Visit to a table-top strawberry grower

He can't find pickers for the evening shift and wants a strawberry picking arm on its own battery vehicle. Ten machines a year, he and two neighbours.

**The fruit**
- It hangs free below the gutters in a curtain 100 mm deep, 850 to 1,100 mm above the floor. The vehicle drives underneath.
- Berries are 20 to 40 mm across and weigh up to 50 g. A tough stalk takes a 10 N pull. More than 5 N of squeeze leaves a bruise.
- At each stop it should clear at least 650 mm of row, with a berry every 7 s or faster.
- Fruit goes into a crate for 5 kg that one person lifts off.

**The vehicle**
- At most 700 mm wide and 2.1 m long with the arm parked along it. Apart from boom and hand, everything stays below 850 mm.
- At most 90 kg, because it goes into a van. Ramps of 10 %.
- Four hours between charges. His chargers are for 24 V batteries.
- The houses are warm and humid, and the gutters drip.

**People**
- Pickers work in the same rows. It must stop when someone comes close, and anyone beside it must be able to stop it standing upright.

**Given**
- His vision partner supplies three cameras, 44 x 29 x 64 mm plus lens, which must see the fruit from below.

**Money and making**
- Aim for EUR 20,000 a machine, parts and labour.
- We build it ourselves, as a sheet-metal and machine shop. Our powder printer runs nylon only, and the tumbler that breaks edges takes nothing longer than 300 mm.

# The design

**Getting under 650 mm of row**

The fruit fills a box 650 mm long, 100 mm deep and 250 mm high, above the vehicle. A catalogue six-axis arm on the deck would cover it, but would take most of the EUR 20,000. A simple arm on a fixed base has one reach for each height, so it would need an extra powered elbow to work along the row. I put the arm on a rail instead. The rail gives the place along the row, a turntable the depth, and a rising boom the height. Carriage travel is 760 mm between the shock absorbers, of which 750 mm is used.

The boom is 500 mm between pivots. Its shoulder pivot lies 170 mm above a deck at 385 mm. The head carries a swing link that holds the berry 255 mm above the swing axis, itself 45 mm above the head pivot. From -10 to +55 degrees of boom, the berry point runs from 768 to 1,265 mm above the floor.

The head must stay level. A motor at its pivot would have to hold about 5.8 N m: my mass budget gives 2.8 N m from head, link and hand, and a sideways pull on the stalk adds 10 N x 0.3 m. A second link 95 mm above the boom does the same work without a motor. At full lift the links are only 95 x cos 55 = 54.5 mm apart, so this one carries about 106 N, which is little for a 30 x 30 x 2 tube on acetal bushes.

**Turning a berry without dragging it**

The stalk snaps when the berry is turned through about 90 degrees. With a plain joint at the palm, 60 mm from the fruit, the berry would travel 2 x 60 x sin 45 = 85 mm, and boom and swing would have to chase it. A joint at the berry itself would stand among the stalks. I use two parallel cranks of 60 mm and a rod that keeps the palm parallel to them, so the hand turns about the berry's centre. The 10 N pull then does no work on the wrist. The drive lifts only the hand, 0.35 kg x 9.81 x 0.06 m = 0.2 N m, against 0.8 N m rated. Then the swing link turns over and lays the fruit in the crate at the vehicle's end.

One servo closes both fingers through two gear sectors. At 0.5 A it gives 0.45 N m, or 0.225 / 0.06 = 3.75 N a finger. Flat pads would slip: even with a friction of 1, two fingers hold 7.5 N, less than the stalk's 10 N. So the fingers are dished and hold by form. Our printer runs no rubber, so each is a nylon back with a silicone cushion snapped in. The cushion's simple pressing mould is cheap enough for ten machines.

**What each axis needs**

- Rail: 14.5 kg at 1 m/s holds 7.3 J, and the absorbers take 20 J. The motor gives 2.4 N m on a pitch radius of 23.9 mm, or 100 N, and brakes the carriage in 73 mm. The switches stand 85 mm ahead of the absorbers.
- Turntable: the arm's inertia is about 1.2 kg m². The drive gives 3.8 N m x 4 = 15 N m and reaches 120 degrees/s in under 0.2 s. A crossed-roller ring takes the tilting moment.
- Shoulder: 2.3 kg at 0.25 m and 2.6 kg at 0.5 m make 18 N m with the boom level, and the stalk adds at most 5. The gearmotor is rated at 30 N m. A counterweight 150 mm behind the pivot would weigh over 12 kg and nearly double what the rail moves, so the drive carries the boom, with a brake.
- Swing: the link stands upright while picking, so the load is 10 N x 0.255 m = 2.6 N m. The drive gives 3.5 N m rated, 5 N m peak.

With the arm level and square to the rail, the beam sees about 28 N m of rolling moment, or 1.4 kN across slots 20 mm apart. Five bars, 12 x 32 mm on edge, are screwed through the deck into both lower slots and carry this across the chassis. I estimate 0.7 mm of sag at the hand, still to be measured.

**Made ten times a year**

No mould for a housing pays back over ten machines. Chassis, crate, boom and boom cover are folded aluminium sheet, and the deck is a flat one. Folding asks for bends of one radius per sheet and flanges that stop short of each other at the corners. The large sheets don't fit the tumbler, so chassis, end walls, side panels, deck, crate, battery strap, the carriage's skirt, boom and boom cover are brushed by hand as flat blanks. Plates that hold bearings are milled from 6061, with seat and pin hole in one set-up. Shells, the hand's two cranks and its frame are printed in PA12, with pin holes sized afterwards.

The rail beam is a catalogue 40 x 40 profile, cheaper than a machined beam. One driver board serves all five axes, so there is one design to pay for and one spare to keep. Gearmotors, guide, bearings, hub wheels, battery and scanners are bought.

**Leads that turn with the arm**

The harness runs through a drag chain and up the turntable's bore to a fuse block in the shoulder, from which two leads go on along the boom. The swing link's lead passes through the hollow swing shaft and twists over 640 mm. Half of the 220 degree range makes 172 degrees a metre, against 180 for the cable, so it must be tied untwisted within 5 degrees of mid-swing. Against the drips, the swing shaft has a V-ring and the chassis floor has drains.

**Putting it together, getting back in**

The chassis is filled from above, then closed by the deck with the rail on it. Carriage, turntable, shoulder, boom and head follow. Swing link and hand are built on the bench. Their plug passes straight through the swing shaft and is mated in the open boom. Battery and computer come out through windows behind the side panels, and the rail's driver is reached through a hatch in the rear wall.

**Check against the brief**

- Fruit height: met, 768 to 1,238 mm with the lift ended at 50 degrees (see below). The 100 mm depth takes about 10 degrees of turn: met.
- Row per stop: met, 750 mm at one height. Raising the boom to the top fruit shortens its reach by 64 mm, which leaves about 680 mm for the whole box.
- Berries: the dishes close round 18 to 45 mm; met on size. Holding 10 N by form is to be tested.
- Squeeze: met at 3.75 N, but only by the current setting. The servo's 1 A limit would allow 7.5 N, so it must be locked at 0.6 A, or 4.5 N. A 10 N pull adds 5 N a finger along the stalk, 6.25 N together: whether that bruises isn't shown, and if it does, the cushions must spread it wider.
- Pick time: 7.0 s in my motion plan, 5.8 s without its last move back to the start, so there is no margin yet. Its berry hangs at 1,190 mm, above the box; the direct move from crate to next berry has to be worked out for the whole box, then tested.
- Crate: 5 kg of berries fill about 8 l of its 14; full, it weighs under 8 kg and lifts off two studs; met.
- Width 634 mm, length 1,861 mm, hood top 758 mm: met.
- Mass: over my budget of 70 kg. Chassis, deck and panels make 22 kg, wheels and castors 10, battery 11.5, electrics 7, rail 9.5, carriage and arm 14.5, crate and brackets 3, cables about 2: 80 kg in all, against 90 allowed; to be weighed.
- Ramp: with a full crate, 85 kg needs 83 N plus rolling drag. The hub motors give 2 x 12 / 0.155 = 155 N: met on torque. The tyres' grip on a wet ramp is to be tested.
- Four hours: the battery holds 1,200 Wh. Electronics draw about 80 W, which leaves 220 W on average for the drives; to be tested. 24 V: met on voltage. The battery is LiFePO4 and charges at 29 V; the grower must be asked whether his chargers suit that or only lead-acid.
- Humidity and drips: to be tested.
- Stopping for people: two scanners on opposite corners cover both ends and flanks; their fields are to be tested.
- Stopping it upright: met only for whoever wears the radio transmitter. The fixed buttons sit about 320 mm above the floor, so for anyone else it is missed. Before the model is released for building, buttons must go up on posts, as high as the 850 mm limit allows, one at the rear and one at each front corner, so that a standing hand reaches one from either side without crossing the boom, which passes over the front's middle while picking. The front ones have to be worked out together with the arm's path. In my motion plan the hand swings out over the near side, its underside down to about 670 mm above the floor beside the crate and about 680 mm over the deck's corner on its way back, so it would hit a post there. The far corner has only 17 mm of deck beside the idler's housing, so that post must hang on the side wall. The model still lacks these posts.
- Cameras: all three look up from the near edge; whether their view takes in the whole box is to be tested.
- Cost: not costed; parts and hours must be added up before release. The profile beam, the shared driver board, the own arm and the lack of housing moulds serve it.

Some tight places stay open. At full lift the boom's walls pass 0.5 mm under the shoulder bushes, which folding and paint can use up. The lift must end at 50 degrees instead, which leaves 7 mm and still reaches 1,238 mm. The shoulder motor's sleeve passes the low lenses by 8 mm. Swing and wrist have no brake; in a stop their motors are shorted, so the hand can sink slowly. Its speed and its force on a person have to be worked out; if they can hurt, the swing needs a brake. The controller must keep boom and hand off cameras, chain, deck and the buttons' posts.

design.py (build123d, millimetres) builds the pieces and their assembly, and ends with product, the parts list, where each made piece names the folder of its shop programs. Its other words: bodies: what moves as one, the first standing still; joins: how the copies of a body hold; joints: a tree, each at 0 in the pose drawn; lifts_off: kept on by its weight, or free to be pulled out; stops: copies that meet at the end of a range; loops: pins that close a linkage; couples: gears, screws, belts and cables; rolls: how it runs on the floor; cables: drawn only; order: each copy with the way it comes from, and how far; show: about six seconds of the product at work; along: threaded on before the wire is fixed; slings: cloth or cord fast to two bodies; carries: the load of its use; yearly: how many are made in a year; spec: the ratings, loads, sizes and flows of such a product; drives: what moves each axis; tools: tool points with their payload. Part 1 of 6:

FILE: design.py
"""Strawberry picking arm on a rail, on its battery vehicle: rail, turntable, shoulder with a levelled head, swing link, a wrist that turns about the berry, two fingers with soft cushions."""

import functools
import math

from build123d import *


X, Y, Z = Vector(1, 0, 0), Vector(0, 1, 0), Vector(0, 0, 1)
BOTH = (-1, 1)
STAND = (Align.CENTER, Align.CENTER, Align.MIN)
CUT = Mode.SUBTRACT


def polar(radius, angle):
    return radius * math.cos(math.radians(angle)), radius * math.sin(math.radians(angle))


def circle_of(radius, count, start=0):
    return [polar(radius, start + 360 * k / count) for k in range(count)]


# ---- Pose
YAW = 23  # boom toward the cameras
LIFT = 38  # boom above level
LEAN = -4  # swing link from upright
CRANK = 20  # wrist cranks above square to the swing link
TURN_RANGE, LIFT_RANGE, SWING_RANGE, CRANK_RANGE = (-100, 100), (-10, 55), (-20, 200), (-70, 30)
OVERRUN = 2  # degrees from the ends of turn and swing to their stops

# ---- Screws: pitch, clearance hole, counterbore, hexagon key. All that go into metal get medium threadlocker.
PITCH = {2: 0.4, 3: 0.5, 4: 0.7, 5: 0.8, 6: 1, 8: 1.25}
CLEAR = {2: 2.4, 3: 3.4, 4: 4.5, 5: 5.5, 6: 6.6}
COUNTERBORE = {3: 6, 4: 7.5, 5: 9.5}
NUT = {6: (10, 5.2), 8: (13, 4), 14: (19, 6), 20: (24, 5), 22: (27, 5)}  # across flats, height
CAP_HEAD = {2: (3.8, 1.5), 3: (5.5, 2.5), 4: (7, 3), 5: (8.5, 4), 6: (10, 5)}
BUTTON_HEAD = {3: (5.7, 2), 4: (7.6, 2.5), 5: (9.5, 3), 6: (10.5, 4)}
CLINCH = {3: (4.2,), 4: (5.4, 7.9), 5: (6.4, 8.7)}  # self-clinching nuts and standoffs: hole, body
WASHER = {4: (4.3, 9, 0.8), 5: (5.3, 10, 1)}  # ISO 7089: bore, outside, thickness
SUNK_HEAD = 2.24  # ISO 10642, times the thread
LEAD_IN = 0.5
EDGE_BREAK = 0.3  # on cut edges that a hand meets
SEAT_GRIP = 0.01  # an M7 seat on a bearing's outer ring

# ---- Vehicle: z = 0 is the top of the deck, y = 0 the middle of the rail, x = 0 the turntable
DECK_HEIGHT = 385
FRONT, REAR, NEAR, FAR = -610, 850, -405, 45
MIDDLE = (NEAR + FAR) / 2
PLATE, PLATE_BEND = 3, 4  # chassis sheet and its inside radius
PANEL = 2
TUB_HALF = (FAR - NEAR) / 2 - PANEL
TUB_BOTTOM, TUB_LIP = -275, 25
FLOOR = TUB_BOTTOM + PLATE
END_LIP, END_SHELF, END_TOP = 85, 18, -2 * PLATE - 0.5
DECK_SEAL = (10, 5)
DRAINS, DRAIN_D = [(-22, -120), (820, MIDDLE), (-570, MIDDLE)], 8
PANEL_TOP, PANEL_BOTTOM = -4, -280
PANEL_SEAM, PANEL_SLANT = 303, 112
WHITE_SCREWS = [(x, z) for x in (-587, -191, 200) for z in (-28, -225)] + [(298, -28)]
BLACK_SCREWS = [(x, -28) for x in (345, 404, 573, 692, 742, 778)] + [(440, -225), (815, -225)]
SERVICE_WINDOWS, SERVICE_HEIGHT = [(-518, -212), (-170, 180)], (-252, -42)  # behind the white panels
HATCH_Z, HATCH_WINDOW, HATCH_LAP = -178, (220, 130), 20  # in the rear wall
HATCH_SCREWS = [(MIDDLE + s * (HATCH_WINDOW[0] + HATCH_LAP) / 2, HATCH_Z + t * HATCH_WINDOW[1] / 2) for s in BOTH for t in BOTH]
DECK_SCREWS = [(x, MIDDLE + s * (TUB_HALF - 14), 0) for x in (-450, -330, -120, 120, 240, 336, 810) for s in BOTH]
CROSS_BAR, CROSS_MID, CROSS_PITCH, CROSS_HALF = (12, 32), 80, 250, TUB_HALF - TUB_LIP - 1  # five bars on edge under the deck
CROSS_X, CROSS_SCREW_Y = [CROSS_MID + k * CROSS_PITCH for k in range(-2, 3)], MIDDLE - CROSS_HALF + 12
WHEEL_X, WHEEL_D, WHEEL_W, RIM_D = 640, 310, 56, 230
WHEEL_Z = WHEEL_D / 2 - DECK_HEIGHT
AXLE_FLANGE, AXLE_BOLTS, BRAKE_LEVER = 64, circle_of(22, 4, 45), (175, 14, 3)
CASTORS = [(-490, MIDDLE + s * 130) for s in BOTH]
CASTOR_H, CASTOR_D, CASTOR_TRAIL = DECK_HEIGHT + TUB_BOTTOM, 80, 36
CASTOR_BOLTS = [(x, y) for x in (-40, 40) for y in (-30, 30)]
TRAY_FRONT, TRAY_NEAR, TRAY_FAR, TRAY_BOTTOM, TRAY_TOP = -898, -404, -54, -117, 55
TRAY_SHEET, TRAY_SLANT, TRAY_RETURN = 2, 49, 42
TRAY_STUDS = [(y, -20) for y in (TRAY_NEAR + 20, TRAY_FAR - 20)]
STUD_NECK, STUD_HEAD, KEYHOLE_PLAY, TRAY_LIFT = 8, 13, 0.4, 14
TRAY_HOLES = [(-654, 37), (-622, -100)]
TRAY_HANDLE = (-776, 28, 78, 27)
TRAY_SLOT_W, TRAY_SLOT_PITCH = 6, 16
TRAY_SLOT_ROWS = [(-752, -20, 31, 6), (-760, -75, 51, 14)]  # middle x, z, height, count
TARGET_AT, TARGET_SQUARE, TARGET_SQUARES = (-262, -192), 30, (9, 7)
# Units on the chassis floor: middles, size
BATTERY_AT, BATTERY_SIZE = (88, MIDDLE), (330, 172, 190)
STRAP_W, STRAP_FOOT = 60, 26
STRAP_PAD, STRAP_PAD_X, STRAP_GAP = (20, 6), 152, 4.2  # foam under each end of the strap: width and free thickness, place, room above the battery
UNITS = {"Computer": ([(-360, MIDDLE)], (220, 150, 64)), "Safety relay": ([(-110, -340)], (100, 45, 90)), "Contactor": ([(-110, -265), (-225, -292)], (60, 45, 70)), "Precharge relay": ([(-235, -355)], (50, 36, 60)),
         "Fuse block": ([(-115, MIDDLE)], (100, 50, 35)), "Converter": ([(-110, -70)], (100, 60, 30)), "Wheel controller": ([(640, MIDDLE)], (130, 90, 36)),
         "Brake chopper": ([(-340, -55)], (120, 60, 40)), "Stop receiver": ([(-358, -340)], (100, 60, 40))}
UNIT_EAR = 8
# On the end walls: y, z
STOP_BOX_AT, STOP_BOX, STOP_BUTTON_AT, RESET_AT = (-2, -60), (68, 56), (-125, -70), (-70, -70)
CRADLE_AT, CRADLE, CRADLE_FLOOR, TRANSMITTER = (-2, -95), (68, 48), 8, (85, 54, 30)  # the radio stop's hand transmitter
ANTENNA_AT, STOP_ANTENNA_AT, RAIL_RELEASE_AT = [(MIDDLE - s * 180, -170) for s in BOTH], (-345, -70), (-290, -70)
WALL_UNIT_SCREWS, WALL_UNIT_GLAND = [(0, s * 24) for s in BOTH], 12
SWITCH_HOLE = 22.3
BREAKER_AT, CHARGER_AT = (MIDDLE, -70), (-235, -70)
# The scanners hang off opposite corners, outside panel and wheel, so that each sees one end and one flank
SCANNER, SCANNER_BACK, SCANNER_TOP, SCANNER_OUT, SCANNER_Y = (80, 56, 40), 42, -172, 60, (-412, 112)
SCANNER_FLANGE, SCANNER_UPRIGHT, SCANNER_SHELF = (-160, -82), 36, [(104, -20, 15), (104, 10, 15), (70, 44, 15), (30, 44, 15)]  # their bracket: x from the wall, y from the scanner's axis
SCANNER_FEET, SCANNER_LEAD_AT, SCANNER_GROMMET = [(0, y, 24) for y in (-148, -94)], (0, -121, -SCANNER[1] / 2), (16, 5)
HOSE_GLAND_AT, HOSE_D, HOSE_TOP, GLAND_THREAD = (816, -352), 13, 126, 20
RAIL_DRIVER_AT = (770, -255)  # just inside the hatch
GROMMET, SENSOR_GROMMET, HEAD_GROMMET = 30, (10, 3), (18, 14)  # hole, bore
HARNESS_GROMMET, LEAD_GROMMETS = (-30, -97), [(-470, -345), (150, -345)]
CAMERA_LEAD_D, LEAD_SPREAD = 5, 4

# ---- Cameras
CAMERA_L, CAMERA_W, CAMERA_H, LENS_D, LENS_L = 64, 44, 29, 29, 36
CAMERA_TILT, CAMERA_TOE = 42, 23
CAMERA_SEAT = (-10, 84)  # middle of the camera's underside on its bracket: y, z
CAMERA_SCREWS = [(x, y) for x in (-8, 8) for y in (-15, 15)]
CAMERA_PLUGS = (-10, 10)
C_MOUNT, PLUG_THREAD = (25.4, 0.794, 4), (8, 1, 6)  # C-mount 1-32 UN and round plug M8: diameter, pitch, length
BRACKET_LEG, BRACKET_FOOT, BRACKET_SHELF, BRACKET_HEAD = 38, 32, 46, 56
BRACKET_SCREWS = [(-20, y, PLATE) for y in (-9, 9)]
POST_X, POST_W, POST_D, POST_H, POST_FRONT = -235, 104, 60, 187, -400
POST_SCREWS = [(POST_X + s * 25, POST_FRONT + 46) for s in BOTH]
CAMERA_MID, CAMERA_SPREAD, CAMERA_Y, POST_BRACKET = -246, 293, -340, (-247, -366)  # the shoulder motor's sleeve passes the lenses by 8

# ---- Rail
BEAM, BEAM_FROM, BEAM_TO = 40, -590, 690
SLOT_MOUTH, SLOT_LIP, SLOT_W, SLOT_DEPTH, SLOT_PITCH = 6, 2, 12, 6, 20  # catalogue profile 40 x 40 of the 20 series, slot 6
SLOT_Y = [s * SLOT_PITCH / 2 for s in BOTH]
LOW_SLOT, HIGH_SLOT = (BEAM / 2 + y for y in SLOT_Y)
BEAM_BORE, BEAM_HOLLOW = 4.2, [(0, 6), (13, 6), (16.5, 2.5), (18, 2.5)]  # its four core holes, and half an arm of its cross-shaped hollow
BEAM_SCREWS = [(x, y, 0) for x in CROSS_X for y in SLOT_Y]
GUSSETS, GUSSET_LEG, GUSSET_W, GUSSET_WALL = (-520, 600), 42, 28, 4.5
GUIDE_MID, GUIDE_L, GUIDE_W, GUIDE_H, GUIDE_PITCH, GUIDE_SINK = 40, 1200, 15, 10, 40, 4.5  # miniature profile rail, size 15
GUIDE_HOLES = [GUIDE_PITCH * (k - 14.5) for k in range(30)]
NUT_STRIP, SLOT_NUT = (35, 5), (15, 8.3, 3.2)
STRIP_SCREWS = [(4 * GUIDE_PITCH * (k - 3.5), y) for k in range(8) for y in SLOT_Y]
GUIDE_Z = BEAM + NUT_STRIP[1]
BLOCK_SINK = 3.4
BLOCK_X, BLOCK_L, BLOCK_W, BLOCK_H, BLOCK_HOLES = 105, 59, 32, 16, [(x, y) for x in (-12.5, 12.5) for y in (-12.5, 12.5)]
TRAVEL = (-355, 405)  # from shock absorber to shock absorber; the work keeps 5 from each
HTD5, HTD3 = (5, 0.57, 2.1, 1.7), (3, 0.38, 1.2, 1.2)  # belt pitch, pitch line above the pulley, tooth height, back
RAIL_TEETH, RAIL_BELT_W = 30, 15
PULLEY_OUT, PULLEY_Z = 34, 46  # pulley axes beyond the beam's ends and above the deck
CHEEK_T, CHEEK_IN, CHEEK_OUT, CHEEK_LOW, CHEEK_HIGH = 8, 45, 68, 4, 78
CHEEK_SCREWS = [(-34, LOW_SLOT), (-12, HIGH_SLOT)]
BRIDGE_T, BRIDGE_SCREW_Z, TENSION_Y = 6, 16, 14
GUARD_WALL, GUARD_SCREW_Z, IDLER_FLOOR_T, IDLER_FLOOR_SCREW_Z = 2.5, 72.5, 4, 10
IDLER_AXLE, IDLER_SLIDE, IDLER_CAP_D = 12, 8, 36
RAIL_GEAR = dict(d=52, length=65, pilot=26, shaft=12, out=38, screw=4, circle=42, count=4, flange=6)
CHEEK_BORE = RAIL_GEAR["pilot"] + 0.3
RAIL_MOTOR = [(44, 26), (45, 80), (40, 26), (36, 12)]  # adapter, motor, brake, encoder
SUPPORT_Y, SUPPORT_W, SUPPORT_D, SUPPORT_H, SUPPORT_HOSE = -243, 48, 44, 76, -10
SUPPORT_SCREWS = [(s * 32, t * 13) for s in BOTH for t in BOTH]
STOP_T, STOP_POST, STOP_SCREWS = 25, 18, (-36, 24)
SHOCK_THREAD, SHOCK_L, SHOCK_STROKE, SHOCK_PROUD = (14, 1.5), 67, 12, 4
BRAKING_WAY = 85  # from each switch to its shock absorber: 14.5 kg at 1 m/s need 73 at 100 N
STOP_SENSOR = -SHOCK_PROUD - SHOCK_STROKE - BRAKING_WAY
SENSOR_L, SENSOR_GAP, SENSOR_SEAT = 32, 1.2, (40, 52)

# ---- Carriage
CARRIAGE_Z, CARRIAGE_T, CARRIAGE_HALF, CARRIAGE_NEAR, CARRIAGE_FAR = GUIDE_Z + BLOCK_H, 10, 140, -80, 42
CARRIAGE_TOP, SHOCK_Z = CARRIAGE_Z + CARRIAGE_T, CARRIAGE_Z + CARRIAGE_T / 2
BELT_GROOVE = 17
GRIP_FROM, GRIP_TEETH = 105, 6  # the belt's ends lie in toothed beds
KEEPER_X, KEEPER_T = GRIP_FROM + (GRIP_TEETH - 1) * HTD5[0] / 2, 4
KEEPER_SCREWS = [(x, y) for x in (-12.5, 12.5) for y in (-14, 14)]
SKIRT_FROM, SKIRT_TO, SKIRT_IN, SKIRT_OUT, SKIRT_LOW, SKIRT_T = -160, 200, -67, -130, 26, 2
SKIRT_SCREWS = [(x, -73.5) for x in (-120, -70, 70, 120)]
CHAIN_Y, CHAIN_W, CHAIN_H, CHAIN_PITCH, CHAIN_R = -97, 34, 18, 25, 84
CHAIN_FIXED, CHAIN_MOVING, CHAIN_BEND_X = 70, 180, 335  # at the rail's end the loop stays clear of the gearhead
CHAIN_SCREW_IN, CHAIN_WALL, CHAIN_WRAP = 15, 2, 192
HARNESS_D = 9
HARNESS_CLIP, HARNESS_RISE, HARNESS_LEG_Y, HARNESS_BEND = (-15, 350), 11, 56, 32  # its service loop on the shoulder's back plate

# ---- Turntable and shoulder: x = y = 0 is the turntable axis, the boom points to -x
TABLE_Y = -20
DISC_D, DISC_LOW, DISC_TOP, NECK_D, NECK_BORE = 164, 105, 128, 90, 56
FOOT_T, FOOT_HALF, FOOT_SCREWS = 8, (92, 46), [(x, y) for x in (-84, 84) for y in (-38, 38)]
NECK_LOW = CARRIAGE_TOP + FOOT_T
NECK_SCREWS, NECK_DOWELS, NECK_SEAT = circle_of(36.5, 4), [polar(36.5, a) for a in (115, 225)], 101.5
RING_BORE, RING_D, RING_B, RING_PITCH, RING_SINK = 55, 120, 15, 85, 5.4  # crossed roller ring 55 x 120 x 15
RING_OUTER_HOLES, RING_INNER_HOLES = circle_of(52.5, 8, 22.5), circle_of(32.5, 8, 22.5)
TABLE_TEETH, PINION_TEETH, TABLE_BELT_W, TABLE_PULLEY_T, TURN_MOTOR_X = 80, 20, 9, 12, 141.9  # belt HTD 550-5M
TOOTH_GAP, TOOTH_SINK, TOOTH_TIP = 0.32, 0.1, 0.11  # HTD groove, in pitches: its radius, its middle under the rim, the tip radius
TABLE_BELT_Z, TABLE_PULLEY_BORE = DISC_LOW - TABLE_PULLEY_T / 2, NECK_D + 0.1
STOP_PIN, STOP_PRESS = 6, 5.97
TURN_TRACK = dict(r=72, width=10, depth=8, pad=8, pin=58, span=TURN_RANGE)  # the groove that the stop pin runs in
INDEX_AT = polar(TURN_TRACK["r"], -54.5)  # over the groove's end at turn 0: metal to one side, air to the other
HUB_BORE, HUB_FLANGE, HUB_SPIGOT = 48, 76, 52
BASE_Z, BASE_T, BASE_FRONT, BASE_REAR, TONGUE_HALF, TONGUE_T, TONGUE_STEP = 130, 10, -66, 188, 48, 3, -36
BASE_TOP = BASE_Z + BASE_T
BUMPERS = [(-60, s * 28, BASE_Z + TONGUE_T) for s in BOTH]
CUP_D, CUP_BORE, CUP_LOW, CUP_FLOOR, CUP_FLANGE, CUP_LIP, CUP_SCREWS = 50, 43, 114, 5, 72, 4, circle_of(30.5, 4, 45)
CUP_HOLE = CUP_D + 2
TURN_GUARD_R, TURN_GUARD_LOW, TURN_GUARD_FROM, TURN_GUARD_STEP, TURN_GUARD_SCREWS = (71, 29), 88, -12, 67, [(125, s * 44) for s in BOTH]
TURN_GEAR = dict(d=42, length=56, pilot=24, shaft=12, out=24, screw=4, circle=35, count=4)
TURN_MOTOR = [(40, 56), (38, 22), (36, 18)]  # motor, brake, encoder
ARM_FUSES_X, ARM_FUSES_SIZE = 82, (64, 30, 26)
PIVOT_Z, LINK_RISE, BOOM_L = 170, 95, 500
SIDE_IN, SIDE_T, SIDE_HALF, SIDE_TOP = 57, 12, 32, 355  # the shoulder's two side plates
SIDE_OUT = SIDE_IN + SIDE_T
SIDE_FOOT_X, SIDE_DOWEL_X, SIDE_DOWEL_UP, TIE_Z, TIE_HOLE = (-14, 14), (-25, 25), 6, (215, 335), 5.5
SHOULDER_BEARING, BEARING_PROUD = (20, 42, 12), 2  # 6004; its outer ring stands out of the plate and centres mount and cap
CAP_PLAY = 0.6  # from the far bearing to its cap: the near bearing alone locates the boom
CAP_RECESS = BEARING_PROUD + CAP_PLAY
BEARING_CAP_SCREWS = [(x, PIVOT_Z + z) for x in (-25, 25) for z in (-17, 24)]
BACK_T, BACK_BEND, BACK_LOW, SHOULDER_DRIVERS = 4, 5, 202, [(s * 27, 280) for s in BOTH]
MOUNT_T, MOUNT_HALF, MOUNT_TOP, MOUNT_RELIEF, POD_SCREWS = 12, 30, 208, 31, [(s * 12, 203) for s in BOTH]
SHOULDER_GEAR = dict(d=52, length=50, pilot=26, shaft=12, out=34, screw=4, circle=42, count=4)
MOUNT_SEAT, MOUNT_SINK, BEARING_RECESS = SHOULDER_GEAR["pilot"] + 0.05, 6.5, SHOULDER_BEARING[1] + 0.02
SHOULDER_MOTOR = [(42, 34), (42, 60), (38, 24), (36, 12)]  # the two input stages, motor, brake, encoder
KEY_W, KEY_H = 4, 1.8  # DIN 6885 key 4 x 4
SLEEVE_D, SLEEVE_BORE, SLEEVE_END = 55, 52, 266
SLEEVE_X = 3  # behind the motor's axis, which leaves a way of 8 for its leads
POD_IN, POD_END, POD_LOW, POD_TOP, POD_ROOT_HALF, POD_END_HALF, POD_R = 54, 146, 131, 213, 50, 36, 13
CAP_T, ENCODER_EAR, ENCODER_SCREWS = 4, 2.5, (-25, 25)
HOOD_HALF, HOOD_FRONT, HOOD_LOW, HOOD_TOP, HOOD_WALL, HOOD_R = 81, -40, 133, 373, 2.5, 9
HOOD_BROW, HOOD_STEP, HOOD_REAR = 102, (130, 295), 197
HOOD_SCREWS, HOOD_EAR = [(x, BASE_Z + BASE_T / 2) for x in (70, 170)], (68, 350)  # the lower two
ARM_RELEASES = [(110, HOOD_HALF, z) for z in (215, 260)]  # the buttons that lift the shoulder's and the turntable's brake, on the far side
HOOD_SEAM, HOOD_LAP = 152, 8  # the hood is glued up from two prints and painted as one
PORTAL_T, PORTAL_IN, PORTAL_WINDOW = 10, 58, 357

# ---- Boom: x = 0 is its pivot in the shoulder, the head lies at -BOOM_L
BOOM_HALF, BOOM_LOW, BOOM_HIGH, BOOM_SHEET, BOOM_NOSE, BOOM_HEEL = 46, -22, 46, 2, 12, 21
BOOM_DRAIN = (-217, 18)
ROOT_D, ROOT_BORE, ROOT_SCREWS, ROOT_DOWELS = 39.5, 20, circle_of(15.75, 4, 45), circle_of(15.75, 2)
STUB_FLANGE, STUB_T, STUB_SHOULDER = 41, 4, 24
STUB_SEAT = (SIDE_IN + BEARING_PROUD - BOOM_HALF, SIDE_OUT + 1 - BOOM_HALF)
LINK_TUBE, LINK_WALL, LINK_PAST, LINK_PIN, LINK_BUSH, BUSH_BODY = 30, 2, 13, 8, 14, 16  # the raised boom's walls pass under the bushes
BUSH_PLAY = 0.4  # from each of the link's bushes to the plate beside it: room for the tube's width and for warm acetal
COVER_HALF, COVER_LOW, COVER_FRONT, COVER_REAR, COVER_LIP = 52.5, -66, -521, -42, 11
COVER_TOP = LINK_TUBE / 2 + BOOM_SHEET
LIP_LEG, LIP_MOUTH = 24, 42
COVER_SWEEP = [(-421, COVER_LOW, 60), (-464, -46, 60), (-498, -24, 30), (-517, 2)]
COVER_SCREWS, RIVET_NUT = (-140, -300), (6, 10)
COWL = [(-480, COVER_TOP), (-415, 98, 16), (-380, 82, 16), (-355, COVER_TOP)]
COWL_HALF, COWL_WALL = 28, 2
COWL_SCREWS, COWL_EAR = [(-452, 33), (-368, 33), (-349, -21)], 3
WRIST_DRIVER_AT, COWL_LEADS, COWL_BLISTER = (-410, -3), (-420, 26.5), (27, 34)
BOOM_LEAD_D, BOOM_LEAD_Y, CLIP_RISE, BOOM_CLIPS, BACK_CLIP = 6, 26, 8, (-190, -365), (40, 214)  # cable clips
WALL_CLIPS, WALL_CLIP_Z = (-110, -330), -5  # on the far wall, for the lead from the cowl to the swing link's plug
COUPLING_D, COUPLING_L, COUPLING_X, COUPLING_RISE, SADDLE_X = 12, 44, -100, 10, -330  # that plug, on the boom's floor, and the loose saddle ahead of it

# ---- Head: x = z = 0 is its pivot in the boom
HEAD_FRONT, HEAD_REAR, HEAD_HALF, HEAD_LOW, HEAD_TOP, HEAD_WALL, HEAD_R, HEAD_MOUTH = -121, -30, 72, -20, 110, 2, 6, 45
SWING_Z = (HEAD_LOW + HEAD_TOP) / 2
FACE_T, FACE_HOLE, PILLAR_L, BULKHEAD_T = 4, 48, 50, 6
FACE_BACK = HEAD_FRONT + FACE_T
BULKHEAD = FACE_BACK + PILLAR_L  # its front face
BULKHEAD_BACK, BULKHEAD_BORE = BULKHEAD + BULKHEAD_T, 34
PILLARS = [(-58, 90), (58, 90), (0, 2)]
FORK_IN, FORK_T, FORK_ARM, FORK_BORE, FORK_SCREW_Z = 33, 8, 52, 17, (62, 97)
HEAD_BEARING, SWING_BEARING = (12, 21, 5), (25, 37, 7)  # 6801, 6805
BARREL_D, BARREL_SCREWS = 50, circle_of(21.75, 4, 0)
FLANGE_D, FLANGE_T, FLANGE_GAP, SHAFT_BORE, SHAFT_END = 106, 4, 2, 14, -32
SHAFT_SLIP, SHAFT_NECK, SWING_SPACER = 24.97, 22, (25.1, 28, 33)  # behind the front seat; under pulley and pole ring; the spacer's bore, ends and belly
V_RING_SEAT, V_RING_SEAT_L = 36, 5  # for a V-ring V-38A, whose lip needs a flat face from 38 to 48 across
FLANGE_SCREWS = [(y, z) for y in (-42, 42) for z in (-14, 14)]
SWING_TEETH, SWING_PINION, SWING_BELT_W, SWING_BELT_X, SWING_CENTRES, SWING_MOTOR_ANGLE = 60, 20, 9, -51, 48.8, -32  # belt HTD 225-3M
SWING_MOTOR_AT = (polar(SWING_CENTRES, SWING_MOTOR_ANGLE)[0], SWING_Z + polar(SWING_CENTRES, SWING_MOTOR_ANGLE)[1])
SWING_GEAR = dict(d=45, length=25, pilot=15, shaft=6, out=28, screw=3, circle=34, count=3)
SWING_MOTOR, SWING_FIRST_SCREW = [(43, 23)], SWING_MOTOR_ANGLE - 30  # all three screws stand clear of belt, pulley and fork
SWING_TRACK = dict(r=32, width=8, depth=3, pad=4, pin=90, span=SWING_RANGE)  # behind the flange
SWING_DRIVER_AT, HEAD_COVER_SCREWS, HEAD_LEAD_HOLE = (-48, 40), (-30, 22), (0, 92)
READER_SCREWS = [(-32, 56), (-32, 63)]
HEAD_SEAM, HEAD_LUGS = HEAD_LOW + HEAD_R, [(-40, s * 61) for s in BOTH]

# ---- Swing link: x = 0 is its middle plane, y = z = 0 the swing axis
SHELL_HALF, SHELL_WALL, SHELL_R, SHELL_BULB, SHELL_BACK, SHELL_WAIST, SHELL_EDGE, SHELL_TOP = 28, 2, 12, 33, 36, 26, -19, 203
SHELL_LEDGE, SHELL_LEDGE_R = 20, 1.5  # the side walls end level at the foot of the open side, with no feather edge
SWING_X = HEAD_FRONT - FLANGE_GAP - 2 * FLANGE_T - SHELL_HALF
STRIPE_W, STRIPE_FROM, STRIPE_TO, STRIPE_PROUD = 20, 96, 186, 2
STRIPE_LAP, STRIPE_BARB, STRIPE_BARB_D, STRIPE_LEDGE = 1.5, 0.5, 6, 1
SPINE_IN, SPINE_TOP, SPINE_BACK, SPINE_EDGE = 21.5, 184, 14, -11  # it ends below the folded palm
SPINE_WEB = (SPINE_BACK - 1, SPINE_BACK + 2.5)
SPINE_SCREWS = [(y, z) for y in (-9, 7) for z in (-15, 22)]
WRIST_MOTOR_Z, LOWER_Z, UPPER_Z, BERRY_Z = -28, 135, 170, 255
CRANK_L, PUSH_R, TAIL_R, TAIL_ANGLE, CRANK_HALF, EYE_R = 60, 20, 35, 26, 21, 5.5
PIN, PIN_RUN, PIN_SLIP, PIN_PRESS = 4, 4.1, 4.02, 3.97
PUSH_W, PUSH_HALF, PUSH_HOLES, ROD_LAYER = 14, 12, (78, 130), (3, 10)
COLLAR_D, COLLAR_H, COLLAR_BASE, STUB_D, STUB_L = 54, 20, 4, 30, 64
COLLAR_SCREWS = [(-9, -8), (8, -8)]
LEAD_SLOT, LEAD_SLOT_W = [(y, WRIST_MOTOR_Z + z) for y, z in (polar(14.5, 18), polar(14.5, 60))], 5  # passes the wrist motor's plug of 14 x 4.2
CAN_BEAD, CAN_RAMP, CAN_SLIT = 0.6, 30, 13
SERVO_LEAD, SERVO_EYE, LEAD_BUSH = (-8, 9), 118, 17
LINK_LEAD, LINK_LEAD_FORK, LINK_TIE_Z, LINK_TIE = (2, SPINE_WEB[0] - BOOM_LEAD_D / 2), 68, 54, (3.6, 1)  # the link's own lead, tied to the spine
WRIST_GEAR = dict(d=22, length=34, pilot=10, shaft=5, out=22.5, screw=3, circle=17, count=3)
WRIST_MOTOR, WRIST_FIRST_SCREW = [(22, 24)], -20
CRANK_ENDS, CRANK_FORK, CRANK_HUB, CRANK_EYE = (-19.5, 17.5), (-9.5, 8.5), 15, 10
CRANK_SET_X, CRANK_SKEW = (CRANK_ENDS[0] + CRANK_FORK[0]) / 2, 90 + CRANK_RANGE[0]
CRANK_BEARING, CRANK_SEAT, CRANK_BEARING_X, WRIST_ENCODER_D = (4, 13, 5), 12.97, 19.5, 18  # 624

# ---- Hand: the origin is the palm's pivot
HAND_BACK, HAND_LOW, HAND_TOP, HAND_R, HAND_LIP, HAND_EDGE, HAND_STEP = -53, -127, 20, 22, -2, -11.5, -25
HAND_FRAME_OUT, HAND_SCREWS, HAND_CLIPS = 24.5, [(-18, -45), (-18, -80)], (-15, -89)  # the frame dips into the link's shell anywhere in the cranks' end play

# ---- Palm and fingers: y points to the berry, the fingers close along x
SECTOR_TEETH, SECTOR_MODULE, SECTOR_LOW, SECTOR_T = 16, 1, -13, 11
SECTOR_X = SECTOR_TEETH * SECTOR_MODULE / 2
PALM_IN, PALM_DECK, PALM_FLOOR = 17.2, (3, 5.5), (-19, -13.4)
SERVO_CASE, SERVO_BOSS, SERVO_SCREWS = (34, 20, 23), 9, [(x, y) for x in (-15, 15) for y in (-8, 8)]
HORN_HUB, HORN_H, HORN_L, HORN_W, HORN_T, HORN_TOP, SPLINE_L = 7, 3.5, 9.5, 4, 2, PALM_DECK[0] - 0.3, 2.5
PAD_X, PAD_T, PAD_Y, PAD_HALF, TAB_T = 14, 5, (16, 27), 11, 3
FINGER_SCREWS = [(21, z) for z in (-6, 6)]
FINGER = [(26, 12, 20, 19), (33, 11, 26, 27), (41, 10.5, 30, 30), (50, 10.5, 32, 31), (59, 10.5, 32, 31), (68, 9, 30, 29), (76, 6.5, 27, 26), (83, 3.5, 22, 21), (89, 1.5, 16, 15), (93, 1, 9, 8)]  # y, inner x, outer x, half width
FINGER_SKIN = 1.3
FINGER_SLIT, FINGER_NOTCH, FINGER_PORES, FINGER_DOTS = (30, 80), 87, [(y, z) for y in range(42, 74, 6) for z in (-10, 10)], [(78, z) for z in (-10, 10)]
CUSHION_D, CUSHION_WALL, CUSHION_R, CUSHION_BEAD = 46, 2, 5, (0.8, 1.5)
CUSHION_RIM, DISH_FLOOR, DISH_R, CUSHION_SEAT, CUSHION_FOOT = 1, 7, 19, 12, 15  # from the middle of the shut hand: it takes berries of 18 to 45
GRIP_OPEN, GRIP_HOLD = 18, 5

# ---- Servo driver board, one for each axis
BOARD_L, BOARD_W, BOARD_T, BOARD_CORNER, BOARD_HOLE, BOARD_LIFT = 84, 42, 1.6, 2, 3.2, 6
BUS_SOCKET, MOTOR_SOCKET, SENSOR_SOCKET, AUX_SOCKET, FEEDBACK_SOCKET = (-35.5, 0), (35.5, 0), (-28, -16.5), (-16.3, -16.5), (-21, 16.5)
BOARD_HOLES = [(x, y) for x in (-38, 38) for y in (-17, 17)]


# ---- Frames of the links
def tip(radius, angle):
    """The end of a wrist crank that stands this far above square: y, z."""
    y, z = polar(radius, angle)
    return -y, z


CAR = Pos(0, 0, DECK_HEIGHT)
BATTERY = Pos(*BATTERY_AT, FLOOR) * Rot(0, 0, 90)
ARM_FUSES = Pos(ARM_FUSES_X, 0, BASE_TOP) * Rot(0, 0, 90)
TABLE = CAR * Pos(0, TABLE_Y, 0)
TURRET = TABLE * Rot(0, 0, YAW)
BOOM = TURRET * Pos(0, 0, PIVOT_Z) * Rot(0, LIFT, 0)
LINK = TURRET * Pos(0, 0, PIVOT_Z + LINK_RISE) * Rot(0, LIFT, 0)
HEAD = BOOM * Pos(-BOOM_L, 0, 0) * Rot(0, -LIFT, 0)
SWING = HEAD * Pos(SWING_X, 0, SWING_Z) * Rot(LEAN, 0, 0)
DRIVE_CRANK, LOWER, UPPER = (SWING * Pos(0, 0, z) * Rot(-CRANK, 0, 0) for z in (WRIST_MOTOR_Z, LOWER_Z, UPPER_Z))
PUSH = DRIVE_CRANK * Pos(0, -PUSH_R, 0) * Rot(CRANK, 0, 0)
HAND = SWING * Pos(0, 0, BERRY_Z) * Pos(0, *tip(CRANK_L, CRANK))
PALM = HAND * Rot(-CRANK, 0, 0)
TAIL = tip(TAIL_R, TAIL_ANGLE)
ROD = PALM * Pos(0, *TAIL) * Rot(CRANK, 0, 0)
DRIVE_END, IDLE_END = CAR * Pos(BEAM_TO, 0, 0), CAR * Pos(BEAM_FROM, 0, 0) * Rot(0, 0, 180)
STOP_X = [end + s * (CARRIAGE_HALF + SHOCK_STROKE + SHOCK_PROUD) for end, s in zip(TRAVEL, BOTH)]
STOP_Y = BEAM / 2 + STOP_T / 2
STOPS = [CAR * Pos(STOP_X[0], STOP_Y, 0) * Rot(0, 0, 180), CAR * Pos(STOP_X[1], STOP_Y, 0)]
SENSOR_HOLES = [(x + s * STOP_SENSOR, FAR - 16, 0) for x, s in zip(STOP_X, BOTH)]
BRACKET_PLACES = [Pos(CAMERA_MID - CAMERA_SPREAD, CAMERA_Y, 0) * Rot(0, 0, -CAMERA_TOE), Pos(*POST_BRACKET, POST_H), Pos(CAMERA_MID + CAMERA_SPREAD, CAMERA_Y, 0) * Rot(0, 0, CAMERA_TOE)]
BRACKET_HANDS = (-1, 1, 1)
SCANNER_BRACKETS = [Pos(x, y, SCANNER_TOP) * Rot(0, 0, a) for x, y, a in zip((FRONT, REAR), SCANNER_Y, (180, 0))]
SCANNER_SEAT = Pos(SCANNER_OUT, 0, 0) * Rot(0, 0, 45)
SHELF = Pos(0, *CAMERA_SEAT) * Rot(CAMERA_TILT, 0, 0)
CAMERAS = [CAR * at * SHELF * Pos(hand * (BRACKET_SHELF / 2 + 1), 0, 0) for at, hand in zip(BRACKET_PLACES, BRACKET_HANDS)]
DRIVERS = [CAR * Pos(*RAIL_DRIVER_AT, FLOOR),
           *[TURRET * Location(Plane((SIDE_HALF + BACK_T, y, z), Z, X)) for y, z in SHOULDER_DRIVERS],
           HEAD * Location(Plane((BULKHEAD, *SWING_DRIVER_AT), -Z, -X)),
           LINK * Pos(*WRIST_DRIVER_AT, COVER_TOP)]


# ---- Features
def toward(point, way):
    """A place whose z points that way."""
    return Location(Plane(point, X if abs(Vector(way).X) < 0.9 else Y, way))


def driven(point, way):
    """The place of a screw that is driven that way."""
    return toward(point, -Vector(way))


def spot(frame, *point):
    return tuple((frame * Pos(*point)).position)


def holes(points, way, d, depth):
    with Locations(*[toward(p, way) for p in points]):
        Cylinder(d / 2, depth, align=STAND, mode=CUT)


def bosses(points, way, d, height):
    with Locations(*[toward(p, way) for p in points]):
        Cylinder(d / 2, height, align=STAND)


def tapped(points, way, thread, depth):
    """Blind threads, with the core hole two pitches deeper."""
    holes(points, way, thread, depth)
    holes(points, way, round(thread - PITCH[thread], 1), depth + 2 * PITCH[thread])


def counterbored(points, way, thread, depth, sink):
    holes(points, way, CLEAR[thread], depth)
    holes(points, way, COUNTERBORE[thread], sink)


def countersunk(points, way, thread, depth):
    holes(points, way, CLEAR[thread], depth)
    with Locations(*[toward(p, way) for p in points]):
        Cone(SUNK_HEAD * thread / 2, thread / 2, (SUNK_HEAD - 1) * thread / 2, align=STAND, mode=CUT)


def lead_in(point, way, d):
    with Locations(toward(point, way)):
        Cone(d / 2 + LEAD_IN, d / 2, LEAD_IN, align=STAND, mode=CUT)


def block(xs, ys, zs, mode=Mode.ADD):
    with Locations(tuple(sum(v) / 2 for v in (xs, ys, zs))):
        Box(*[abs(v[1] - v[0]) for v in (xs, ys, zs)], mode=mode)


def side(y):
    """Sketches in x and z."""
    return Plane.XZ.offset(-y)


def across(x):
    """Sketches in y and z."""
    return Plane.YZ.offset(x)


def level(z):
    return Plane.XY.offset(z)


def outline(plane, corners):
    """A polygon; a third number rounds that corner."""
    turn = sum(a[0] * b[1] - a[1] * b[0] for a, b in zip(corners, [*corners[1:], corners[0]]))
    with BuildSketch(plane) as sketch:
        Polygon(*[c[:2] for c in (corners if turn > 0 else corners[::-1])], align=None)
        for u, v, radius in [c for c in corners if len(c) > 2]:
            fillet(sketch.vertices().sort_by_distance((u, v, 0))[0], radius)
    return sketch.sketch


def panel(plane, us, vs, radius=0):
    return outline(plane, [(u, v, radius)[:3 if radius else 2] for u, v in ((us[0], vs[0]), (us[1], vs[0]), (us[1], vs[1]), (us[0], vs[1]))])


def bar(plane, a, b, width):
    """A round-ended strip from a to b."""
    with BuildSketch(plane) as sketch:
        with Locations(((a[0] + b[0]) / 2, (a[1] + b[1]) / 2)):
            SlotCenterToCenter(math.dist(a, b), width, rotation=math.degrees(math.atan2(b[1] - a[1], b[0] - a[0])))
    return sketch.sketch


def tapered_bar(plane, large, small, centres):
    """Round a circle at the origin and a smaller one on +x; large and small are radii."""
    u, v = polar(1, math.degrees(math.acos((large - small) / centres)))
    with BuildSketch(plane) as sketch:
        Circle(large)
        with Locations((centres, 0)):
            Circle(small)
        Polygon((large * u, -large * v), (centres + small * u, -small * v), (centres + small * u, small * v), (large * u, large * v), align=None)
    return sketch.sketch


def track_ends(track):
    """The angles of the two rubber pads that end a stop pin's groove."""
    reach = OVERRUN + 2 * math.degrees(math.asin((STOP_PIN + track["width"]) / (4 * track["r"])))
    return [track["pin"] + end + s * reach for end, s in zip(track["span"], BOTH)]


def track_plan(plane, track):
    start, end = track_ends(track)
    with BuildSketch(plane) as sketch:
        with BuildLine(mode=Mode.PRIVATE):
            middle = CenterArc((0, 0), track["r"], start, end - start)
        SlotArc(middle, track["width"])
    return sketch.sketch


def half_section(profile):
    """A turned piece's half section: radius, z."""
    return outline(Plane.XZ, profile)


def flange(a, b, out, up, sheet, radius, height):
    """A wall folded up square from the edge a to b of a sheet's outer face; it stands radius + sheet further out."""
    r, run = radius + sheet, Vector(b) - Vector(a)
    with BuildSketch(Plane(a, out, Vector(out).cross(up))) as section:
        with BuildLine():
            RadiusArc((0, 0), (r, r), -r)
            Polyline((r, r), (r, height), (radius, height), (radius, r))
            RadiusArc((radius, r), (0, sheet), radius)
            Line((0, sheet), (0, 0))
        make_face()
    extrude(section.sketch, run.length, dir=run.normalized())


def break_edges(piece, sheet, size):
    """Chamfers a sheet's rim and windows on both faces; round holes and the flanges' roots stay square, and with size 0 all of it."""
    strips = piece.faces().filter_by(lambda f: 2 * f.area < sheet * sum(e.length for e in f.edges()))
    skin = (piece.faces() - strips).edges()
    folds = skin - strips.edges()
    rims = (skin - folds).filter_by(lambda e: not e.is_closed)
    roots = rims.filter_by(lambda e: any(all((e @ u - fold @ 0).cross(fold % 0).length < 0.01 for u in (0, 1)) for fold in folds))
    corners = roots.vertices()
    bends = rims.filter_by(GeomType.CIRCLE).filter_by(lambda e: any(v in corners for v in e.vertices()))
    if size:
        chamfer([e for e in piece.edges() if e in rims and e not in roots + bends], size)


# ---- Vehicle
def unit_screws(size):
    return [(s * (size[0] / 2 + UNIT_EAR), s * size[1] / 4, 0) for s in BOTH]


STRAP_HOLES = [(s * (BATTERY_SIZE[0] / 2 + 16), y, 0) for y in (-15, 15) for s in BOTH]
STRAP_SCREWS = [spot(BATTERY, *p) for p in STRAP_HOLES]
CASE_SCREWS = [(x + u, y + v, FLOOR) for places, size in UNITS.values() for x, y in places for u, v, _ in unit_screws(size)]
BATTERY_ANGLES = [BATTERY * Rot(0, 0, a) * Pos(0, -BATTERY_SIZE[1] / 2, 0) for a in (0, 180)]
ANGLE_FEET = [spot(at, 0, -HIGH_SLOT, 0) for at in BATTERY_ANGLES]
GUSSET_FEET = [(x, -BEAM / 2 - HIGH_SLOT, 0) for x in GUSSETS]
SUPPORT_FEET = [(BEAM_TO + PULLEY_OUT + x, SUPPORT_Y + y) for x, y in SUPPORT_SCREWS]
CHAIN_FEET = [(CHAIN_FIXED - CHAIN_SCREW_IN, CHAIN_Y + s * 12) for s in BOTH]
CHAIN_HEADS = [(CHAIN_MOVING - CHAIN_SCREW_IN, CHAIN_Y + s * 12) for s in BOTH]


def bracket_feet(k):
    return [spot(BRACKET_PLACES[k], BRACKET_HANDS[k] * x, y, 0) for x, y, _ in BRACKET_SCREWS]


def end_screws(x):
    """The panel screws that also hold the end wall at x."""
    return [(u, z) for u, z in WHITE_SCREWS + BLACK_SCREWS if abs(u - x) < END_LIP]


END_SCREWS = end_screws(FRONT) + end_screws(REAR)
WALL_SCREWS = [p for p in WHITE_SCREWS + BLACK_SCREWS if p not in END_SCREWS]
DECK_FEET = GUSSET_FEET + bracket_feet(0) + bracket_feet(2)


def make_chassis(edge=EDGE_BREAK):
    """A folded tub with lips for the deck; battery and computer come out through its windows."""
    r = PLATE + PLATE_BEND
    with BuildPart() as tub:
        block((FRONT, REAR), (MIDDLE - TUB_HALF + r, MIDDLE + TUB_HALF - r), (TUB_BOTTOM, FLOOR))
        for s in BOTH:
            wall = MIDDLE + s * TUB_HALF
            flange((FRONT, wall - s * r, TUB_BOTTOM), (REAR, wall - s * r, TUB_BOTTOM), s * Y, Z, PLATE, PLATE_BEND, -TUB_BOTTOM - PLATE - r)
            flange((FRONT, wall, -PLATE - r), (REAR, wall, -PLATE - r), Z, -s * Y, PLATE, PLATE_BEND, TUB_LIP)
            for window in SERVICE_WINDOWS:
                extrude(panel(side(wall), window, SERVICE_HEIGHT, 10), PLATE, dir=-s * Y, mode=CUT)
            holes([(x, wall, z) for x, z in END_SCREWS], -s * Y, CLEAR[5], PLATE)
            holes([(x, wall, z) for x, z in WALL_SCREWS], -s * Y, CLINCH[5][0], PLATE)
            holes([(WHEEL_X + x, wall, WHEEL_Z + z) for x, z in AXLE_BOLTS], -s * Y, CLEAR[6], PLATE)
            holes([(WHEEL_X, wall, WHEEL_Z)], -s * Y, 14, PLATE)
        holes(DECK_SCREWS, -Z, CLINCH[5][0], 2 * PLATE)
        holes(SENSOR_HOLES, -Z, SENSOR_GROMMET[0], 2 * PLATE)
        holes([(x + u, y + v, FLOOR) for x, y in CASTORS for u, v in CASTOR_BOLTS], -Z, CLEAR[6], PLATE)
        holes(STRAP_SCREWS + ANGLE_FEET, -Z, CLINCH[5][0], PLATE)
        holes(CASE_SCREWS, -Z, CLINCH[4][0], PLATE)
        holes([(*p, FLOOR) for p in DRAINS], -Z, DRAIN_D, PLATE)
        holes([(RAIL_DRIVER_AT[0] + x, RAIL_DRIVER_AT[1] + y, FLOOR) for x, y in BOARD_HOLES], -Z, 3, PLATE)
        break_edges(tub, PLATE, edge)
    return tub.part


def end_wall(x, inward, switches, unit, scanner):
    """An end of the chassis, with a lip along each side and a shelf for the deck's seal."""
    r, half = PLATE + PLATE_BEND, TUB_HALF - PLATE
    with BuildPart() as wall:
        block((x, x + inward * PLATE), (MIDDLE - half + r, MIDDLE + half - r), (FLOOR + 0.5, END_TOP - r))
        flange(*[(x, MIDDLE + s * (half - r - PLATE), END_TOP - r) for s in BOTH], Z, inward * X, PLATE, PLATE_BEND, END_SHELF)
        for s in BOTH:
            flange(*[(x, MIDDLE + s * (half - r), z) for z in (FLOOR + 5, END_TOP - r - PLATE)], s * Y, inward * X, PLATE, PLATE_BEND, END_LIP)
            holes([(u, MIDDLE + s * half, z) for u, z in end_screws(x)], -s * Y, CLINCH[5][0], PLATE)
        holes([(x, *p) for p in switches], inward * X, SWITCH_HOLE, PLATE)
        holes([(x, *unit)], inward * X, WALL_UNIT_GLAND + 0.3, PLATE)
        holes([(x, unit[0] + v, unit[1]) for _, v in WALL_UNIT_SCREWS], inward * X, CLEAR[5], PLATE)
        holes([spot(scanner, *p) for p in SCANNER_FEET], inward * X, CLINCH[5][0], PLATE)
        holes([spot(scanner, *SCANNER_LEAD_AT)], inward * X, SCANNER_GROMMET[0], PLATE)
    return wall.part


def make_front_wall(edge=EDGE_BREAK):
    with BuildPart() as wall:
        add(end_wall(FRONT, 1, ANTENNA_AT[:1], STOP_BOX_AT, SCANNER_BRACKETS[0]))
        holes([(FRONT, *p) for p in TRAY_STUDS], X, CLINCH[5][0], PLATE)
        break_edges(wall, PLATE, edge)
    return wall.part


def hatch_plan(lap):
    ys, zs = ([middle + s * (size / 2 + lap) for s in BOTH] for middle, size in zip((MIDDLE, HATCH_Z), HATCH_WINDOW))
    return panel(across(REAR), ys, zs, 10)

def make_rear_wall(edge=EDGE_BREAK):
    with BuildPart() as wall:
        add(end_wall(REAR, -1, [ANTENNA_AT[1], STOP_ANTENNA_AT, STOP_BUTTON_AT, RESET_AT, BREAKER_AT, CHARGER_AT, RAIL_RELEASE_AT], CRADLE_AT, SCANNER_BRACKETS[1]))
        extrude(hatch_plan(0), -PLATE, mode=CUT)
        holes([(REAR, *p) for p in HATCH_SCREWS], -X, CLINCH[5][0], PLATE)
        break_edges(wall, PLATE, edge)
    return wall.part


def make_hatch():
    """Behind it lie the rail's driver, the wheel controller and the wheels' screws."""
    with BuildPart() as hatch:
        extrude(hatch_plan(HATCH_LAP), PANEL)
        holes([(REAR, *p) for p in HATCH_SCREWS], X, CLEAR[5], PANEL)
    return hatch.part


def make_scanner_bracket():
    """A shelf that reaches from an end wall past the corner; the scanner hangs under it."""
    r, (start, end) = PLATE + PLATE_BEND, SCANNER_FLANGE
    with BuildPart() as bracket:
        extrude(outline(level(0), [(r, start), (SCANNER_UPRIGHT, start, 15), *SCANNER_SHELF, (r, 0, 15)]), PLATE)
        flange((r, start, 0), (r, end, 0), -X, Z, PLATE, PLATE_BEND, SCANNER_UPRIGHT)
        holes(SCANNER_FEET, X, CLEAR[5], PLATE)
        holes([spot(SCANNER_SEAT, *p, 0) for p in WALL_UNIT_SCREWS], Z, CLEAR[5], PLATE)
    return bracket.part


def make_deck(edge=EDGE_BREAK):
    with BuildPart() as deck:
        extrude(panel(level(0), (FRONT, REAR), (NEAR, FAR), 3), -PLATE)
        holes(DECK_SCREWS + BEAM_SCREWS + [(x, CROSS_SCREW_Y, 0) for x in CROSS_X] + [(*p, 0) for p in POST_SCREWS], -Z, CLEAR[5], PLATE)
        holes(DECK_FEET, -Z, CLINCH[5][0], PLATE)
        holes([(*p, 0) for p in SUPPORT_FEET + CHAIN_FEET], -Z, CLINCH[4][0], PLATE)
        holes([(*p, 0) for p in [HARNESS_GROMMET, *LEAD_GROMMETS]], -Z, GROMMET, PLATE)
        holes([(*HOSE_GLAND_AT, 0)], -Z, GLAND_THREAD + 0.3, PLATE)
        holes(SENSOR_HOLES, -Z, SENSOR_GROMMET[0], PLATE)
        break_edges(deck, PLATE, edge)
    return deck.part


def make_cross_member():
    """Screwed through the deck into both of the beam's lower slots, it takes the arm's rolling moment across to the near wall."""
    width, height = CROSS_BAR
    with BuildPart() as member:
        block((-width / 2, width / 2), (MIDDLE - CROSS_HALF, MIDDLE + CROSS_HALF), (-height, 0))
        holes([(0, y, 0) for y in SLOT_Y], -Z, CLEAR[5], height)
        tapped([(0, CROSS_SCREW_Y, 0)], -Z, 5, 12)
    return member.part


def make_white_panel():
    with BuildPart() as sheet:
        extrude(outline(side(0), [(FRONT, PANEL_TOP), (PANEL_SEAM - 0.5, PANEL_TOP), (PANEL_SEAM + PANEL_SLANT - 0.5, PANEL_BOTTOM, 2), (FRONT, PANEL_BOTTOM, 6)]), PANEL, dir=Y)
        holes([(x, 0, z) for x, z in WHITE_SCREWS], Y, CLEAR[5], PANEL)
    return sheet.part


def make_black_panel():
    with BuildPart() as sheet:
        extrude(outline(side(0), [(PANEL_SEAM + 0.5, PANEL_TOP), (REAR - 4, PANEL_TOP, 2), (REAR - 4, PANEL_BOTTOM, 6), (PANEL_SEAM + PANEL_SLANT + 0.5, PANEL_BOTTOM)]), PANEL, dir=Y)
        holes([(x, 0, z) for x, z in BLACK_SCREWS], Y, CLEAR[5], PANEL)
        holes([(WHEEL_X, 0, WHEEL_Z)], Y, AXLE_FLANGE + 4, PANEL)
    return sheet.part


def make_tray(edge=EDGE_BREAK):
    """Hangs on two studs by keyholes in the returns of its side walls, and lifts off by its hand holes."""
    t, r = TRAY_SHEET, 2 * TRAY_SHEET
    xs, ys, high = (TRAY_FRONT + r, FRONT - r), (TRAY_NEAR + r, TRAY_FAR - r), TRAY_TOP - TRAY_BOTTOM
    with BuildPart() as tray:
        block(xs, ys, (TRAY_BOTTOM, TRAY_BOTTOM + t))
        for s, y in zip(BOTH, ys):
            flange((xs[0] + t, y, TRAY_BOTTOM), (xs[1], y, TRAY_BOTTOM), s * Y, Z, t, t, high)
            flange((xs[1], y + s * r, TRAY_BOTTOM + 2 * r), (xs[1], y + s * r, 0), X, -s * Y, t, t, TRAY_RETURN)
        for s, x, height, short in zip(BOTH, xs, (high, -TRAY_BOTTOM), (t, TRAY_RETURN - t)):
            flange((x, ys[0] + short, TRAY_BOTTOM), (x, ys[1] - short, TRAY_BOTTOM), s * X, Z, t, t, height)
        with BuildSketch(side(TRAY_NEAR)) as vents:
            with Locations(TRAY_HANDLE[:2]):
                RectangleRounded(*TRAY_HANDLE[2:], 4)
            for x, z, height, count in TRAY_SLOT_ROWS:
                with Locations((x, z)):
                    with GridLocations(TRAY_SLOT_PITCH, 1, count, 1):
                        SlotOverall(height, TRAY_SLOT_W, rotation=90)
            with Locations(*TRAY_HOLES):
                Circle(3)
            Polygon((FRONT - TRAY_SLANT, TRAY_TOP), (FRONT, TRAY_TOP - TRAY_SLANT), (FRONT, TRAY_TOP), align=None)
        extrude(vents.sketch, TRAY_FAR - TRAY_NEAR, dir=Y, mode=CUT)
        for y, z in TRAY_STUDS:
            extrude(bar(across(FRONT), (y, z - KEYHOLE_PLAY / 2), (y, z - TRAY_LIFT), STUD_NECK + KEYHOLE_PLAY), -t, mode=CUT)
            holes([(FRONT, y, z - TRAY_LIFT)], -X, STUD_HEAD + 1, t)
        break_edges(tray, t, edge)
    return tray.part


def make_battery_strap():
    """Draws the battery down on the chassis floor through two foam pads."""
    t, half, top = PANEL, BATTERY_SIZE[0] / 2 + PANEL + 0.2, BATTERY_SIZE[2] + STRAP_GAP + PANEL
    with BuildPart() as strap:
        block((2 * t - half, half - 2 * t), (-STRAP_W / 2, STRAP_W / 2), (top - t, top))
        for s in BOTH:
            flange(*[(s * (half - 2 * t), y, top) for y in (-STRAP_W / 2, STRAP_W / 2)], s * X, -Z, t, t, top - 2 * t)
            flange(*[(s * (half - t), y, 2 * t) for y in (-STRAP_W / 2, STRAP_W / 2)], -Z, s * X, t, t, STRAP_FOOT)
        holes(STRAP_HOLES, Z, CLEAR[5], t)
    return strap.part


def make_camera_post():
    """A folded box; its side walls stand on the deck and brace the foot."""
    r = PLATE + PLATE_BEND
    xs, zs = (POST_X - POST_W / 2 + r, POST_X + POST_W / 2 - r), (r, POST_H - r)
    with BuildPart() as post:
        block(xs, (POST_FRONT, POST_FRONT + PLATE), zs)
        for s, x, z in zip(BOTH, xs, zs):
            flange((x, POST_FRONT, zs[0] + PLATE), (x, POST_FRONT, zs[1] - PLATE), s * X, Y, PLATE, PLATE_BEND, r + 2)
            extrude(panel(across(x + s * r), (POST_FRONT + r + 2, POST_FRONT + POST_D), (0, POST_H)), PLATE, dir=-s * X)
            flange((xs[0] + 1, POST_FRONT, z), (xs[1] - 1, POST_FRONT, z), s * Z, Y, PLATE, PLATE_BEND, POST_D)
        holes([(*p, 0) for p in POST_SCREWS], Z, CLINCH[5][0], PLATE)
        holes(bracket_feet(1), -Z, CLINCH[5][0], PLATE)
    return post.part


def make_camera_bracket():
    """An upright with a foot to one side and the camera's slanted shelf to the other."""
    r, leg = PLATE + PLATE_BEND, BRACKET_LEG / 2
    slope, normal = Vector(0, *polar(1, CAMERA_TILT)), Vector(0, *polar(1, CAMERA_TILT + 90))
    low, high = (Vector(0, *CAMERA_SEAT) - normal * r + slope * s * BRACKET_HEAD / 2 for s in BOTH)
    under = [p - normal * 16 for p in (low, high)]
    with BuildPart() as bracket:
        extrude(outline(across(0), [(-leg, r), (leg, r), (leg, under[1].Z - 10), (under[1].Y, under[1].Z), (high.Y, high.Z), (low.Y, low.Z), (-leg, under[0].Z + 4)]), PLATE)
        flange((PLATE, -leg, r), (PLATE, leg, r), -Z, -X, PLATE, PLATE_BEND, BRACKET_FOOT + PLATE)
        flange(low, high, normal, X, PLATE, PLATE_BEND, BRACKET_SHELF)
        holes(BRACKET_SCREWS, -Z, CLEAR[5], PLATE)
        holes([spot(SHELF, BRACKET_SHELF / 2 + 1 + x, y, 0) for x, y in CAMERA_SCREWS], -normal, CLEAR[3], PLATE)
    return bracket.part


def make_left_camera_bracket():
    with BuildPart() as bracket:
        add(make_camera_bracket())
        mirror(about=Plane.YZ, mode=Mode.REPLACE)
    return bracket.part


# ---- Rail
def pulley_radius(belt, teeth):
    return teeth * belt[0] / (2 * math.pi) - belt[1]


def gear_screws(gear, start=45):
    return circle_of(gear["circle"] / 2, gear["count"], start)


def beam_section():
    """Profile 40 x 40 with two slots of 6 in each face, sold as HFS5-4040. The belt returns through its hollow, which is 26 wide and 12 high."""
    face = BEAM / 2
    slot = [(face, SLOT_MOUTH / 2), (face - SLOT_LIP, SLOT_MOUTH / 2), (face - SLOT_LIP, SLOT_W / 2), (face - SLOT_LIP - 1, SLOT_W / 2), (face - SLOT_DEPTH, SLOT_MOUTH / 2)]
    with BuildSketch() as section:
        RectangleRounded(BEAM, BEAM, 1)
        for half, y in [(BEAM_HOLLOW[::-1], 0), *[(slot, y) for y in SLOT_Y]]:
            with PolarLocations(0, 4):
                Polygon(*[(u, y + v) for u, v in half], *[(u, y - v) for u, v in half[::-1]], align=None, mode=CUT)
        with GridLocations(SLOT_PITCH, SLOT_PITCH, 2, 2):
            Circle(BEAM_BORE / 2, mode=CUT)
    return section.sketch


def make_beam():
    with BuildPart() as beam:
        with BuildSketch(Plane((BEAM_FROM, 0, BEAM / 2), Y, X)):
            add(beam_section())
        extrude(amount=BEAM_TO - BEAM_FROM)
    return beam.part


def make_nut_strip():
    """Bridges the beam's two top slots and takes the guide's screws."""
    with BuildPart() as strip:
        Box(GUIDE_L, *NUT_STRIP, align=(Align.CENTER, Align.CENTER, Align.MAX))
        holes([(x, 0, 0) for x in GUIDE_HOLES], -Z, 3, NUT_STRIP[1])
        countersunk([(*p, 0) for p in STRIP_SCREWS], -Z, 4, NUT_STRIP[1])
    return strip.part


CHEEK_SLOPE = [(6, CHEEK_HIGH, 8), (-14, BEAM, 8)]


def make_plain_cheek():
    """A side of a pulley housing: x = 0 is the beam's end."""
    with BuildPart() as cheek:
        extrude(outline(side(-CHEEK_T / 2), [(-CHEEK_IN, CHEEK_LOW, 3), (CHEEK_OUT, CHEEK_LOW, 3), (CHEEK_OUT, CHEEK_HIGH, 3), *CHEEK_SLOPE, (-CHEEK_IN, BEAM, 3)]), CHEEK_T, dir=Y)
        holes([(x, -CHEEK_T / 2, z) for x, z in CHEEK_SCREWS], Y, CLEAR[5], CHEEK_T)
        tapped([(CHEEK_OUT, 0, PULLEY_Z + s * BRIDGE_SCREW_Z) for s in BOTH], -X, 4, 8)
    return cheek.part


def make_idler_cheek():
    with BuildPart() as cheek:
        add(make_plain_cheek())
        extrude(bar(side(-CHEEK_T / 2), (PULLEY_OUT - IDLER_SLIDE / 2, PULLEY_Z), (PULLEY_OUT + IDLER_SLIDE / 2, PULLEY_Z), IDLER_AXLE + 0.3), CHEEK_T, dir=Y, mode=CUT)
    return cheek.part


def make_motor_cheek():
    with BuildPart() as cheek:
        add(make_plain_cheek())
        holes([(PULLEY_OUT, -CHEEK_T / 2, PULLEY_Z)], Y, CHEEK_BORE, CHEEK_T)
        counterbored([(PULLEY_OUT + x, CHEEK_T / 2, PULLEY_Z + z) for x, z in gear_screws(RAIL_GEAR)], -Y, 4, CHEEK_T, 4)
    return cheek.part


BRIDGE_SCREWS = [(s * (BEAM + CHEEK_T) / 2, PULLEY_Z + t * BRIDGE_SCREW_Z) for s in BOTH for t in BOTH]
